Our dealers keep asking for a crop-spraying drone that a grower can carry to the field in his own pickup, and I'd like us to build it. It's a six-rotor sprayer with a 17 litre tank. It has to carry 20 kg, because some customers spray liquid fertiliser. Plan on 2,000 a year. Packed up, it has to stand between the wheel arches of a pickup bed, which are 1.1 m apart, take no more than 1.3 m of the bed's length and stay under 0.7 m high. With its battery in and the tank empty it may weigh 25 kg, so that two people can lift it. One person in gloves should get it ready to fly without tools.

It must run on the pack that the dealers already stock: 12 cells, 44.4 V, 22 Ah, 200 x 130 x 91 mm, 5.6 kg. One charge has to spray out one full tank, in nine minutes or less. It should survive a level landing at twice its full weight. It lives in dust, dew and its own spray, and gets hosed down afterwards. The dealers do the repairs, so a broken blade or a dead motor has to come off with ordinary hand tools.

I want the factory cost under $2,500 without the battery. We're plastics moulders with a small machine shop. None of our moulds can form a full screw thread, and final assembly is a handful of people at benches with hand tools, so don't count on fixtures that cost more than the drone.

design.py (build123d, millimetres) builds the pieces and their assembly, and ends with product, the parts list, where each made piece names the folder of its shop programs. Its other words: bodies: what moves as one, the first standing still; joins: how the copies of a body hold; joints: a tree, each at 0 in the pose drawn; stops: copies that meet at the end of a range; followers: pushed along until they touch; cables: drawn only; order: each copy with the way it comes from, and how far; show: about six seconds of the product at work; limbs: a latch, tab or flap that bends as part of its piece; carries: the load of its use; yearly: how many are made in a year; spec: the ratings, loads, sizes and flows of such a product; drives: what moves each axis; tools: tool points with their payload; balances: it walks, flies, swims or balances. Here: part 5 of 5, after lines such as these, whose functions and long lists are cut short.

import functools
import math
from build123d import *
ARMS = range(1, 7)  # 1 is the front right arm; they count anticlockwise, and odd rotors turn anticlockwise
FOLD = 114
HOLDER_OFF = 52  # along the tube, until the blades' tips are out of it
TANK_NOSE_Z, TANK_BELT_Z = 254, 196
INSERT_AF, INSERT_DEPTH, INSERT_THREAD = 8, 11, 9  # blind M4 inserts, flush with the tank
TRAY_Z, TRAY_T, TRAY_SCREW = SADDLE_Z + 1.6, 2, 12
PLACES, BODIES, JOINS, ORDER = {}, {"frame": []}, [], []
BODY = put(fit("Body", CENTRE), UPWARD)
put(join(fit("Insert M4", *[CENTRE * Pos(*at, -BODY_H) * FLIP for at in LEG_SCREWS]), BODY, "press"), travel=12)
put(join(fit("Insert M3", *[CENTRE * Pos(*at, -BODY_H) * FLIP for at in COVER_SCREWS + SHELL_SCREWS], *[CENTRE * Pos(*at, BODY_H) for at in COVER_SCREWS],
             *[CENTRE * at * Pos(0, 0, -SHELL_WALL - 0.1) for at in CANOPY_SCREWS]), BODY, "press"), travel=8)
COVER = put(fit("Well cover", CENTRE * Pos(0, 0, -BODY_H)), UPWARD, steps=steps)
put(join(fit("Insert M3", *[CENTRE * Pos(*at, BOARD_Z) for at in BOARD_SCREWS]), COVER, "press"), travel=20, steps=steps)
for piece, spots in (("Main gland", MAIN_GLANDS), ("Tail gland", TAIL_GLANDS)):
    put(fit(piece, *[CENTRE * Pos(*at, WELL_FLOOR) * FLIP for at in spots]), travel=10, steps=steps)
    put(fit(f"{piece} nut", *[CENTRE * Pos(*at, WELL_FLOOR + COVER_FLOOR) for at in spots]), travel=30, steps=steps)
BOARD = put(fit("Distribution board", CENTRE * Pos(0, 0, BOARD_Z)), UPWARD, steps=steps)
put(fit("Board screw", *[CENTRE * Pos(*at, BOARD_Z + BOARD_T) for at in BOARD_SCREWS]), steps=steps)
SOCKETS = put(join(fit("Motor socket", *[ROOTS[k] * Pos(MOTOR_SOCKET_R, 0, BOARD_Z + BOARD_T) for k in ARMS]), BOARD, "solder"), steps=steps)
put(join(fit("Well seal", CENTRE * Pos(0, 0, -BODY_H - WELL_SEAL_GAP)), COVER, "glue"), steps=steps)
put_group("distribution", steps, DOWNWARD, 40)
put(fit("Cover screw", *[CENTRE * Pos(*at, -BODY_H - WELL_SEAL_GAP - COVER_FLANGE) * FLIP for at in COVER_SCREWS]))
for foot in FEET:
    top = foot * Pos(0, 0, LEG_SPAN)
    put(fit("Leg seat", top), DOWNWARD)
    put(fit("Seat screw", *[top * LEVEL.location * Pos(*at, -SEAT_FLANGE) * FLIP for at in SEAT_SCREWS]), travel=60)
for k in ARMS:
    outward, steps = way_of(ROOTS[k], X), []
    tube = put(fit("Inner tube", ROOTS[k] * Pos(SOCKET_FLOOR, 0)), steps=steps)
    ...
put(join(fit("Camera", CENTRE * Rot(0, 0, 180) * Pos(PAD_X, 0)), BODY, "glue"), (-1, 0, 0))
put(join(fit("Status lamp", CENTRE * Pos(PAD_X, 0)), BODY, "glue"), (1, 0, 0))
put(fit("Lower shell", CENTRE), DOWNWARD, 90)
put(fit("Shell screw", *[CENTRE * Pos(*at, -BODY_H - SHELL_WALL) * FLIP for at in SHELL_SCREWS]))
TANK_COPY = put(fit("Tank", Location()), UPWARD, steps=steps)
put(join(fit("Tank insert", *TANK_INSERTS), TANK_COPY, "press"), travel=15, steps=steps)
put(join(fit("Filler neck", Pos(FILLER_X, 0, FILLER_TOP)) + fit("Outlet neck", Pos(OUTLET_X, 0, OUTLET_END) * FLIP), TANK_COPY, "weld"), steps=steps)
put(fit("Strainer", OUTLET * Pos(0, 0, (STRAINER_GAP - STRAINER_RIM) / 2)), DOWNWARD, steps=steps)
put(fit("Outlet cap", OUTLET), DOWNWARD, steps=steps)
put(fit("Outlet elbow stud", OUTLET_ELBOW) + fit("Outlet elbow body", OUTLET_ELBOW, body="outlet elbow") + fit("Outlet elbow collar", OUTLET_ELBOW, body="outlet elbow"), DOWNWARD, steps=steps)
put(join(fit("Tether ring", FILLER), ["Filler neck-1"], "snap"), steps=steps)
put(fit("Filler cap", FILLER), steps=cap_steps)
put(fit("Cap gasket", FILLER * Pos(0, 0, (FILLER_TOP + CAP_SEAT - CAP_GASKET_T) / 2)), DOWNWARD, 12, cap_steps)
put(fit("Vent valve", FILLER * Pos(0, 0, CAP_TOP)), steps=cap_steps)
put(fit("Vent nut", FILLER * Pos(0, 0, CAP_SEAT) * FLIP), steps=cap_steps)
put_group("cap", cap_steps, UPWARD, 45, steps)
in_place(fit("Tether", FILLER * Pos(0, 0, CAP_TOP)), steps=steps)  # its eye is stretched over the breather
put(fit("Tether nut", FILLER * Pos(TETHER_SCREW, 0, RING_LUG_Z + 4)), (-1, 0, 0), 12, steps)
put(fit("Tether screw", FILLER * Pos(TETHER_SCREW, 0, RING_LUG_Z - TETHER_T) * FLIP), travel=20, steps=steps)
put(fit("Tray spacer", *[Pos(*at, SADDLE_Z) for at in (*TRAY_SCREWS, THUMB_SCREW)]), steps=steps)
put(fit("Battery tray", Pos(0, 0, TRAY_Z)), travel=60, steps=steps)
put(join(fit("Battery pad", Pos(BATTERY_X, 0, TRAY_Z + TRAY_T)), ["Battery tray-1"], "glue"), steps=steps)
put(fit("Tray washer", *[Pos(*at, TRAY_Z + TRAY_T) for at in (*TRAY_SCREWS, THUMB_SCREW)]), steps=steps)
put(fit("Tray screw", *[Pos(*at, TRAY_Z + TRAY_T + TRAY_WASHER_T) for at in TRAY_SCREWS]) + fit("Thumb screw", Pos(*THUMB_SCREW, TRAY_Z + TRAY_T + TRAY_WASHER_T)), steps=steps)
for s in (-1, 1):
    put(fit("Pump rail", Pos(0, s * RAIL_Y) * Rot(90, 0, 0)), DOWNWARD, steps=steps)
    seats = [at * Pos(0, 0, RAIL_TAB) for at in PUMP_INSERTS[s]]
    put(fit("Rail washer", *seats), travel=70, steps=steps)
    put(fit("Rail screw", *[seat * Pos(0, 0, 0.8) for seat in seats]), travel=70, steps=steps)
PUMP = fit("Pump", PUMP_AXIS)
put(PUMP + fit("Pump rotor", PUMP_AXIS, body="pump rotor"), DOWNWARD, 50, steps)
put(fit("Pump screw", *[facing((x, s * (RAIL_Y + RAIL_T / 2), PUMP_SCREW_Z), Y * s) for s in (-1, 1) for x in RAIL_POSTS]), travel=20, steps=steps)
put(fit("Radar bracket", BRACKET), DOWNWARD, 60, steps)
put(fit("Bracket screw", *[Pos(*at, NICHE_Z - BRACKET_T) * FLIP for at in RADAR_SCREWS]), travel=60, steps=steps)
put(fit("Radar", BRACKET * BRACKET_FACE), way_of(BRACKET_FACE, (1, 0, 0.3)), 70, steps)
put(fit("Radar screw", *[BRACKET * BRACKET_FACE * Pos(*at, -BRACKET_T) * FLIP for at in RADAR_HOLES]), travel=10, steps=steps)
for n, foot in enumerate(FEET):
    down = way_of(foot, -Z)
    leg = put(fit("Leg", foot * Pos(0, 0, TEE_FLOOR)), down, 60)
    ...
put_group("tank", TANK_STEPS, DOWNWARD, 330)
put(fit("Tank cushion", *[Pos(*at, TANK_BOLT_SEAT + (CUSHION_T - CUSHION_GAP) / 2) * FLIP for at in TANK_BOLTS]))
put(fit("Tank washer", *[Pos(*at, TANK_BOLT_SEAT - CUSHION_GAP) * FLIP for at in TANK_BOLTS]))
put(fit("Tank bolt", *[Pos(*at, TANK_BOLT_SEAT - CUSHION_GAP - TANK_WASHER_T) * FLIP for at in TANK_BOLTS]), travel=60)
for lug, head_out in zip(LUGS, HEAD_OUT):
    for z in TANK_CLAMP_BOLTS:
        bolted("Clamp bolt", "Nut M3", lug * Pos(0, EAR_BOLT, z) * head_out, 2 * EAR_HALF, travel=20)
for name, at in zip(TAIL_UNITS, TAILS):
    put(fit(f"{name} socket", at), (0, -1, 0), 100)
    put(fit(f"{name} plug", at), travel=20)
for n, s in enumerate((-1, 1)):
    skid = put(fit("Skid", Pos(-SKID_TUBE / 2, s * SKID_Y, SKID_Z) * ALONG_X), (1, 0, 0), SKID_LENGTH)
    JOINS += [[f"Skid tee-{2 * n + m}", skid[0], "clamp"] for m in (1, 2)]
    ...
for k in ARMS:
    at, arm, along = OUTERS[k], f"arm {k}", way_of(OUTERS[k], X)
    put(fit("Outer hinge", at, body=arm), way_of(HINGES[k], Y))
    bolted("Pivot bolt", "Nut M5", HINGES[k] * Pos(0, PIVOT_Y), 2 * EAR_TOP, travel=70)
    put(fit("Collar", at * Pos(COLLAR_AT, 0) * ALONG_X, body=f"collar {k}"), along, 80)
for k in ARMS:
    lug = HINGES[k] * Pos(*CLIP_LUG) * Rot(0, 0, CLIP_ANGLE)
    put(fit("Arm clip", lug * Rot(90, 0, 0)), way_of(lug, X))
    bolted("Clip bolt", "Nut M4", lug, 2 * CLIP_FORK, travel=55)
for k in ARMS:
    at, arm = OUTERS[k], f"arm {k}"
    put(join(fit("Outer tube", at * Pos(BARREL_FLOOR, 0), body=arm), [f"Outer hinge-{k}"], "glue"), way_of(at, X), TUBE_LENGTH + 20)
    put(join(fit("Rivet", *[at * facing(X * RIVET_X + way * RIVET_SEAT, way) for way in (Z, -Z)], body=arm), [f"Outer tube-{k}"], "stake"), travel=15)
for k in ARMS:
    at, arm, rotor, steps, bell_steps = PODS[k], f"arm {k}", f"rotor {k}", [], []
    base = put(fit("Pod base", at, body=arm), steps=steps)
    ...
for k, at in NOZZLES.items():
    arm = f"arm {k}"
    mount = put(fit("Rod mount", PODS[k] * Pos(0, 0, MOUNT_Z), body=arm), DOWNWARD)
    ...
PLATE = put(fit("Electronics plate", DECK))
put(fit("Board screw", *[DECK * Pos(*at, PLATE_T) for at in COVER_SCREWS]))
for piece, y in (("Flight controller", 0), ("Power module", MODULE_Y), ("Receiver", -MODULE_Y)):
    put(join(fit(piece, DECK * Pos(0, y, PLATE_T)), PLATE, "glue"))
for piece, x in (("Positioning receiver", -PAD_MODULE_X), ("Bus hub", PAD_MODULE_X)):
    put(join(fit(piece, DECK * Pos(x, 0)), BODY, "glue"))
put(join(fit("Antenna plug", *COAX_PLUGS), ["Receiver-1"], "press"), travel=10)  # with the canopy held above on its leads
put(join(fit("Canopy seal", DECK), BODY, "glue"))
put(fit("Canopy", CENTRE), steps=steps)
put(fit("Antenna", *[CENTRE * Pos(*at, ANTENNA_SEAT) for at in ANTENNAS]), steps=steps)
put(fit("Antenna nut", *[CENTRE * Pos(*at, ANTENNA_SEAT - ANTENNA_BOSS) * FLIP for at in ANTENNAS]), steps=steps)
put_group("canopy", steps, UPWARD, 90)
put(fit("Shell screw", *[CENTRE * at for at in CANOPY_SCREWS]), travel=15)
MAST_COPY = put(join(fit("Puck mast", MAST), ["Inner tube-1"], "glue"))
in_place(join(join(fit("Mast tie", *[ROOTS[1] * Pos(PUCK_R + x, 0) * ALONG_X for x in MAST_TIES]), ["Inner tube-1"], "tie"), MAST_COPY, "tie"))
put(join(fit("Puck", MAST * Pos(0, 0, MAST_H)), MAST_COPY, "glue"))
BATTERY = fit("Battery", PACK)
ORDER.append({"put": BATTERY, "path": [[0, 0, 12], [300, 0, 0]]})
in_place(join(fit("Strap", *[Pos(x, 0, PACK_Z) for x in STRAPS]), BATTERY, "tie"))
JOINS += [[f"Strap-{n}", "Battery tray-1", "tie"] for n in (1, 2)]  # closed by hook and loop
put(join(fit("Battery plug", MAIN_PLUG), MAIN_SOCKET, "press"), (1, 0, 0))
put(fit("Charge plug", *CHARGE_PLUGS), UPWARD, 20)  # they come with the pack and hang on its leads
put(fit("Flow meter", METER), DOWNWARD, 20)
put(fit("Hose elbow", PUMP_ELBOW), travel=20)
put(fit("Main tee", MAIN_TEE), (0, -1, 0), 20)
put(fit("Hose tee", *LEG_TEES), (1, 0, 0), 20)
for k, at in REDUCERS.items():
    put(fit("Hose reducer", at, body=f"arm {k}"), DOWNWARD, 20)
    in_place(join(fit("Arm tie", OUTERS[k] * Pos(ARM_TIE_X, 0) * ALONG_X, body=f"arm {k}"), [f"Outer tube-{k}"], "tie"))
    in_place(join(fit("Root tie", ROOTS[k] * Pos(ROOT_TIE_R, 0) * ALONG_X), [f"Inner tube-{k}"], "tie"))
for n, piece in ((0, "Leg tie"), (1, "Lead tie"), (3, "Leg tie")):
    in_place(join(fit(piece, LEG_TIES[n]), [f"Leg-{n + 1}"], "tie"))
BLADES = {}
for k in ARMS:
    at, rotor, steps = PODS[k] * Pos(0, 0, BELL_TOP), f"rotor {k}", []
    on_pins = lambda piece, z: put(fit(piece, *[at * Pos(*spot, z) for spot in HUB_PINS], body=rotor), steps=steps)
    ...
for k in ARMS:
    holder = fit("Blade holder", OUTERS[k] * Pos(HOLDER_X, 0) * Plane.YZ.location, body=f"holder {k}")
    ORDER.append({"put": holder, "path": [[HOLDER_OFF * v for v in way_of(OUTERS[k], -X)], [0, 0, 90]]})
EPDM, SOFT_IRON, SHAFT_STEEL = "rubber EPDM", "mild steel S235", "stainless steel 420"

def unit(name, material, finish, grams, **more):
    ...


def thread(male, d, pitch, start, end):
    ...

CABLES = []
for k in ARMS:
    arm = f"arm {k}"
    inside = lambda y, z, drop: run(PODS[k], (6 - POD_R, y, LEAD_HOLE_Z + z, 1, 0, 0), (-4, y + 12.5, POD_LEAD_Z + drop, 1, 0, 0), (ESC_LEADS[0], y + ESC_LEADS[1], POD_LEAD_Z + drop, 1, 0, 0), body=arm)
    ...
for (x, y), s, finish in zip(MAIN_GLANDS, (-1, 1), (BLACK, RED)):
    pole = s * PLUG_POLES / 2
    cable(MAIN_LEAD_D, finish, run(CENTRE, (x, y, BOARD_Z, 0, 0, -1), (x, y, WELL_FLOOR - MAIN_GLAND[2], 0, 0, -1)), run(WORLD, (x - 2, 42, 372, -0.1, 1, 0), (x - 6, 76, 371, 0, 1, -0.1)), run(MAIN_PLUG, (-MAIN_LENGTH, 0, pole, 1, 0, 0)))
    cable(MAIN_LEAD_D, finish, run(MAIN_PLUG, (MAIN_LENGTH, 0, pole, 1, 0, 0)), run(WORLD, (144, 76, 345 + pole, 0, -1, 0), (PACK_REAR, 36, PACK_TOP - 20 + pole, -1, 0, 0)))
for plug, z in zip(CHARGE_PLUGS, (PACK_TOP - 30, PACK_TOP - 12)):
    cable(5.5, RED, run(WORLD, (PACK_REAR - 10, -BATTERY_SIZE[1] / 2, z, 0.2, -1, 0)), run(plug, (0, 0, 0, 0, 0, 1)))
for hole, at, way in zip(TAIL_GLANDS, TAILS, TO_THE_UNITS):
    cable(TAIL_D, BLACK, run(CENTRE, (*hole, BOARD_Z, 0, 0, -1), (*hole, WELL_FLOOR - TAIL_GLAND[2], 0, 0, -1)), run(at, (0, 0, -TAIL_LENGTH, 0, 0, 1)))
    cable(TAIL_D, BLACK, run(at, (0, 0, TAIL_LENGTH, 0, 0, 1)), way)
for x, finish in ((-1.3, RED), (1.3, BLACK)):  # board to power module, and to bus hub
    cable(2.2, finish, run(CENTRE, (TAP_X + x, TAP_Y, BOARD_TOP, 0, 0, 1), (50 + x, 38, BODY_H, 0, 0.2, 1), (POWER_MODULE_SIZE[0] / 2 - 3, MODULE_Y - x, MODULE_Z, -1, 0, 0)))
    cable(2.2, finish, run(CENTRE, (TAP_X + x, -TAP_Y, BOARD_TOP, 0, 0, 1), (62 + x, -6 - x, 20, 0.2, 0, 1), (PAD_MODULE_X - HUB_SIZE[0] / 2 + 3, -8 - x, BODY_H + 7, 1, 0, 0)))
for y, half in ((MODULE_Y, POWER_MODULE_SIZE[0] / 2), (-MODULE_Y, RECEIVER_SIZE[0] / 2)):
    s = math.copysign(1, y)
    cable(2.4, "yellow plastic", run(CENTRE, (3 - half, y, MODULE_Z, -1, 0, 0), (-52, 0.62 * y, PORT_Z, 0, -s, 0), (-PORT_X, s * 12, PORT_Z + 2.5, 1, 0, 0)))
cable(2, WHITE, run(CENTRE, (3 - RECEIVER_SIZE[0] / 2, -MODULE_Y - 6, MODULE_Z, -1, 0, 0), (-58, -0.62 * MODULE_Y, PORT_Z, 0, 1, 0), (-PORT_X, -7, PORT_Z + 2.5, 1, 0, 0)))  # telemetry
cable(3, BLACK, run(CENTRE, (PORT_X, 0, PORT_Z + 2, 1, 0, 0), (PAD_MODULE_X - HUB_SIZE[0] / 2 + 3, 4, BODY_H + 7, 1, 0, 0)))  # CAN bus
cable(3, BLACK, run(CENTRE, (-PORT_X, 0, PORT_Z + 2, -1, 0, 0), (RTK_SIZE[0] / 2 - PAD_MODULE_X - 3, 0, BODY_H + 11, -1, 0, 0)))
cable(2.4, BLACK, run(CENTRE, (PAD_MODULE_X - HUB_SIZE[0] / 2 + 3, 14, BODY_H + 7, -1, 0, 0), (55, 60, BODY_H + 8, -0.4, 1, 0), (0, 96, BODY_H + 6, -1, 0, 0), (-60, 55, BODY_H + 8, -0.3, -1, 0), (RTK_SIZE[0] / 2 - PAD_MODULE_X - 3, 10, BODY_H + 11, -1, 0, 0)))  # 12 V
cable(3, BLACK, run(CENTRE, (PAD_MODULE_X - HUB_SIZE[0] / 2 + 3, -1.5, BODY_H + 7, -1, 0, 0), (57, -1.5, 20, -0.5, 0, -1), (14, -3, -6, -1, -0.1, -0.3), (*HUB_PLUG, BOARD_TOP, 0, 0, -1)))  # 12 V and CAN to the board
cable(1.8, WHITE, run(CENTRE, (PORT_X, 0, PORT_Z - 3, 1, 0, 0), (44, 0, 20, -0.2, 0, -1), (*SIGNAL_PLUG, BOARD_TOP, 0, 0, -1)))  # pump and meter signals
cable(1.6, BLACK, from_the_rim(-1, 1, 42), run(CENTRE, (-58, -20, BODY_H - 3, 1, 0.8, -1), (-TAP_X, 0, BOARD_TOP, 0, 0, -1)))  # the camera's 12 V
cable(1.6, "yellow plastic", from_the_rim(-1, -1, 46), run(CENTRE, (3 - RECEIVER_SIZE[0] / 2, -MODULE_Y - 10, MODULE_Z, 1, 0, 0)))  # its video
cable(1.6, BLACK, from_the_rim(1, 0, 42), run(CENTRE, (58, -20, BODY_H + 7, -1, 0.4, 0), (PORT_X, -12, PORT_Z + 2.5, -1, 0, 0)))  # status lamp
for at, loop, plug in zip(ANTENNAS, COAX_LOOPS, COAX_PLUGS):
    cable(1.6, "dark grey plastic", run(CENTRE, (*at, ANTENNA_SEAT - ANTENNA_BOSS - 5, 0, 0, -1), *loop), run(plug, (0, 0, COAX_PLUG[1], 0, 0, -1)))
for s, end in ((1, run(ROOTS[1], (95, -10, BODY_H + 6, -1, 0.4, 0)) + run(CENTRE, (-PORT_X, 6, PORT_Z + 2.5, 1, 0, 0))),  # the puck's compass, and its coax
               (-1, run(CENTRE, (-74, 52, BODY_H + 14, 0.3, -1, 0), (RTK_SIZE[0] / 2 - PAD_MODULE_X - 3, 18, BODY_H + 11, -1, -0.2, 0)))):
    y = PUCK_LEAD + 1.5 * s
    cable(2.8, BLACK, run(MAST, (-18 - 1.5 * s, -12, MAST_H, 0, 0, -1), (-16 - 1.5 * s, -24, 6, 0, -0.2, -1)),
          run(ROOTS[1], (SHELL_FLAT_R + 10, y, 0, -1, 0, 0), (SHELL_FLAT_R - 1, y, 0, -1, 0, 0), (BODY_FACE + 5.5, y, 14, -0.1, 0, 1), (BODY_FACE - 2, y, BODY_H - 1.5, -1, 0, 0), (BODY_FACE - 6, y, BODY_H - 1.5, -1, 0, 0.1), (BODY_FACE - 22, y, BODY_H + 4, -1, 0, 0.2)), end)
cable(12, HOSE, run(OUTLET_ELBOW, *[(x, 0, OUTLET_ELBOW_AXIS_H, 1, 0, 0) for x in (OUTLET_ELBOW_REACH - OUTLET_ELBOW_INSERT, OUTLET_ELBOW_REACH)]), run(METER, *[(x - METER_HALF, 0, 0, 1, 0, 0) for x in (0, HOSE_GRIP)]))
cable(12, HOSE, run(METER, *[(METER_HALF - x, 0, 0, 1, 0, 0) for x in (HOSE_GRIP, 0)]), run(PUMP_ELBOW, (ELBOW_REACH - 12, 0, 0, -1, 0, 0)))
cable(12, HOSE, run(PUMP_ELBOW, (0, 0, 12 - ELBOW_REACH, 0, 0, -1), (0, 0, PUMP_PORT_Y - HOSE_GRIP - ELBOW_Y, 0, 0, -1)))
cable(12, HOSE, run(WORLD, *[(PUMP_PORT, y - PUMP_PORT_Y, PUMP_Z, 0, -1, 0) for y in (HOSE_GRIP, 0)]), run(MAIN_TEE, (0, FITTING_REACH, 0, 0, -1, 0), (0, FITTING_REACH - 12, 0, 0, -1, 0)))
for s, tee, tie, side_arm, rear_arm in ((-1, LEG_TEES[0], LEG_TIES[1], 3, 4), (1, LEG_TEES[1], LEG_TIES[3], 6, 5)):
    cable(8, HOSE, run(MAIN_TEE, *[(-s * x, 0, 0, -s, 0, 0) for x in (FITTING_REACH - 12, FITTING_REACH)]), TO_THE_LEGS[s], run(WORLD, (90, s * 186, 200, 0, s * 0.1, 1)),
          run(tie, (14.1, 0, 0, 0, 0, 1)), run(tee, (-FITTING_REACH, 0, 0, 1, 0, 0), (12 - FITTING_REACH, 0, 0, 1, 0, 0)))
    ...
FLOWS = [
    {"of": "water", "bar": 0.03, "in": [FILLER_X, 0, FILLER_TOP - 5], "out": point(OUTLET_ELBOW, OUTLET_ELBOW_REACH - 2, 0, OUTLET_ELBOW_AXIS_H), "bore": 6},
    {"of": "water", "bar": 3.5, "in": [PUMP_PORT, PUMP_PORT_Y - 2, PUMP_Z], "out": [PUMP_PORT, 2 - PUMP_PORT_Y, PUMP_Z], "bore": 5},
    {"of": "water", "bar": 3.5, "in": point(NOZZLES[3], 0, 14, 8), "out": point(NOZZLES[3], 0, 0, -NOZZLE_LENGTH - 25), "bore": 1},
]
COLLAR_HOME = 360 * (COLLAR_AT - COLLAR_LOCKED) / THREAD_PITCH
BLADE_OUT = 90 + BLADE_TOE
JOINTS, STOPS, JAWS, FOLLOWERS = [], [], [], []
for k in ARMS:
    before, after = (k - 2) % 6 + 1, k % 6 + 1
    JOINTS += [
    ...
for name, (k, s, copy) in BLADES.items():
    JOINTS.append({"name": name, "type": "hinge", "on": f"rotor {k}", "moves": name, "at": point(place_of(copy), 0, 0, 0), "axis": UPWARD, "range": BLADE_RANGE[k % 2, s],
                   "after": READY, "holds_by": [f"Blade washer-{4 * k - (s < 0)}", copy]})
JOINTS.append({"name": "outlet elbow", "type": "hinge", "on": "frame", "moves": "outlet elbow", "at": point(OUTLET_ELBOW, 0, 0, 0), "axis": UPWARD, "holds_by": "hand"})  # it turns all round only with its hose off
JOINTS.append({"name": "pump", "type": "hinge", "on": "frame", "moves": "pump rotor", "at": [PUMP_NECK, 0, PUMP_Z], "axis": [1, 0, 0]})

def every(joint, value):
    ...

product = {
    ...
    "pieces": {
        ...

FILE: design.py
        "Arm tie": unit("cable tie 3.6 x 200, nylon, 180 N", "pa66", "black plastic", 1, flexible=True),
        "Root tie": unit("cable tie 3.6 x 200, nylon, 180 N", "pa66", "black plastic", 1, flexible=True),
        "Mast tie": unit("cable tie 3.6 x 200, nylon, 180 N", "pa66", "black plastic", 1, flexible=True),
        "Insert M3": {"bought": "INSERT M3x4", "finish": "brass"},
        "Insert M4": {"bought": "INSERT M4x8", "finish": "brass"},
        "Tank insert": unit("blind barbed hexagon insert M4 for polyethylene tanks, 8 across flats x 11", "stainless steel 303", "stainless steel", 3.9, threads=[thread(False, 4, 0.7, (0, 0, 0), (0, 0, -INSERT_THREAD))]),
        "Board screw": {"bought": "ISO4762 M3x6", "finish": "stainless steel"},
        "Cover screw": {"bought": "ISO4762 M3x8", "finish": "stainless steel"},
        "Seat screw": {"bought": "ISO4762 M4x12", "finish": "stainless steel"},
        "Tube screw": {"bought": "ISO4762 M3x8", "finish": "stainless steel"},
        "Shell screw": {"bought": "ISO7380 M3x6", "finish": "stainless steel"},
        "Tether screw": {"bought": "ISO4762 M3x12", "finish": "stainless steel"},
        "Bracket screw": {"bought": "ISO7380 M4x10", "finish": "stainless steel"},
        "Tray screw": {"bought": "ISO7380 M4x12", "finish": "stainless steel"},
        "Thumb screw": unit("knurled thumb screw M4 x 12, with collar, head 16 x 9.5", "stainless steel 303", "stainless steel", 8.7, threads=[thread(True, 4, 0.7, (0, 0, 0), (0, 0, -TRAY_SCREW))]),
        "Rail screw": {"bought": "ISO4762 M4x12", "finish": "stainless steel"},
        "Pump screw": {"bought": "ISO4762 M4x16", "finish": "stainless steel"},
        "Radar screw": {"bought": "ISO4762 M3x8", "finish": "stainless steel"},
        "Leg bolt": {"bought": "ISO4762 M4x35", "finish": "stainless steel"},
        "Clamp bolt": {"bought": "ISO4762 M3x16", "finish": "stainless steel"},
        "Tee bolt": {"bought": "ISO4762 M3x35", "finish": "stainless steel"},
        "Tank bolt": {"bought": "ISO7380 M5x16", "finish": "stainless steel"},
        "Pivot bolt": {"bought": "ISO4762 M5x70", "finish": "stainless steel"},
        "Clip bolt": {"bought": "ISO4762 M4x45", "finish": "stainless steel"},
        "Rivet": unit("stainless blind rivet 3.2 x 8, dome, grip 3 to 5", "stainless steel 304", "stainless steel", 0.76, set=True),
        "Lid screw": {"bought": "ISO7380 M3x8", "finish": "stainless steel"},
        "Clamp screw": {"bought": "ISO4762 M3x12", "finish": "stainless steel"},
        "Mount screw": {"bought": "ISO4762 M3x10", "finish": "stainless steel"},
        "Nozzle bolt": {"bought": "ISO4762 M3x25", "finish": "stainless steel"},
        "Hub screw": {"bought": "ISO4762 M3x8", "finish": "stainless steel"},
        "Hub bolt": {"bought": "ISO4762 M5x16", "finish": "stainless steel"},
        "Nut M3": {"bought": "ISO10511 M3", "finish": "stainless steel"},
        "Tether nut": {"bought": "ISO10511 M3", "finish": "stainless steel"},
        "Nut M4": {"bought": "ISO10511 M4", "finish": "stainless steel"},
        "Nut M5": {"bought": "ISO7040 M5", "finish": "stainless steel"},
        "Tank washer": unit("thick washer DIN 7349 M5, 5.3 x 15 x 2, stainless", "stainless steel 304", "stainless steel", 2.4),
        "Tank cushion": unit("rubber washer M8, 8.4 x 18 x 2, EPDM", EPDM, "black rubber", 0.5),
        "Tray spacer": unit("nylon spacer washer M4, 4.3 x 12 x 1.6", "PA6", "black plastic", 0.2),
        "Tray washer": unit("thick washer DIN 7349 M4, 4.3 x 12 x 1.6, stainless", "stainless steel 304", "stainless steel", 1.2),
        "Rail washer": {"bought": "ISO7089 M4", "finish": "stainless steel"},
    },
    "bodies": BODIES,
    "joins": JOINS,
    "joints": JOINTS,
    "stops": STOPS,
    "limbs": JAWS,
    "followers": FOLLOWERS,
    "drives": [{"joint": f"rotor {k}", "by": [f"Stator core-{k}", f"Magnet ring-{k}"], "rated": 2.5, "peak": 5, "speed": 26000} for k in ARMS]  # 70 N of thrust each in hover, 135 N on a full pack
    + [{"joint": "pump", "by": ["Pump-1", "Pump rotor-1"], "rated": 0.12, "peak": 0.3, "speed": 21000}],
    "tools": [{"on": "Tank-1", "at": [-20, 0, TANK_BELT_Z], "payload_kg": 20}],  # the rated load: the tank's 17 litres of liquid fertiliser
    "carries": [{"on": ["Tank-1"], "newtons": 200}],
    "balances": True,
    "cables": CABLES,
    "order": ORDER,
    "show": [
        {"move": every("fold {}", -FOLD), "seconds": 1.6},
        {"move": every("collar {}", COLLAR_HOME), "seconds": 1},
        {"move": every("holder {}.slide", HOLDER_OFF), "seconds": 0.3},
        {"move": every("holder {}.turn", 180), "seconds": 0.3},
        {"move": {name: -s * BLADE_OUT for name, (k, s, copy) in BLADES.items()}, "seconds": 1},
        {"move": {**every("rotor {}", 2160), "pump": 2160}, "seconds": 3, "steady": True},
    ],
    "spec": {"grams": 22000, "size": [970, 1091, None], "volts": 44.4, "watts": 5300, "flows": FLOWS},  # the mass, ready but dry, is an estimate from its parts
}
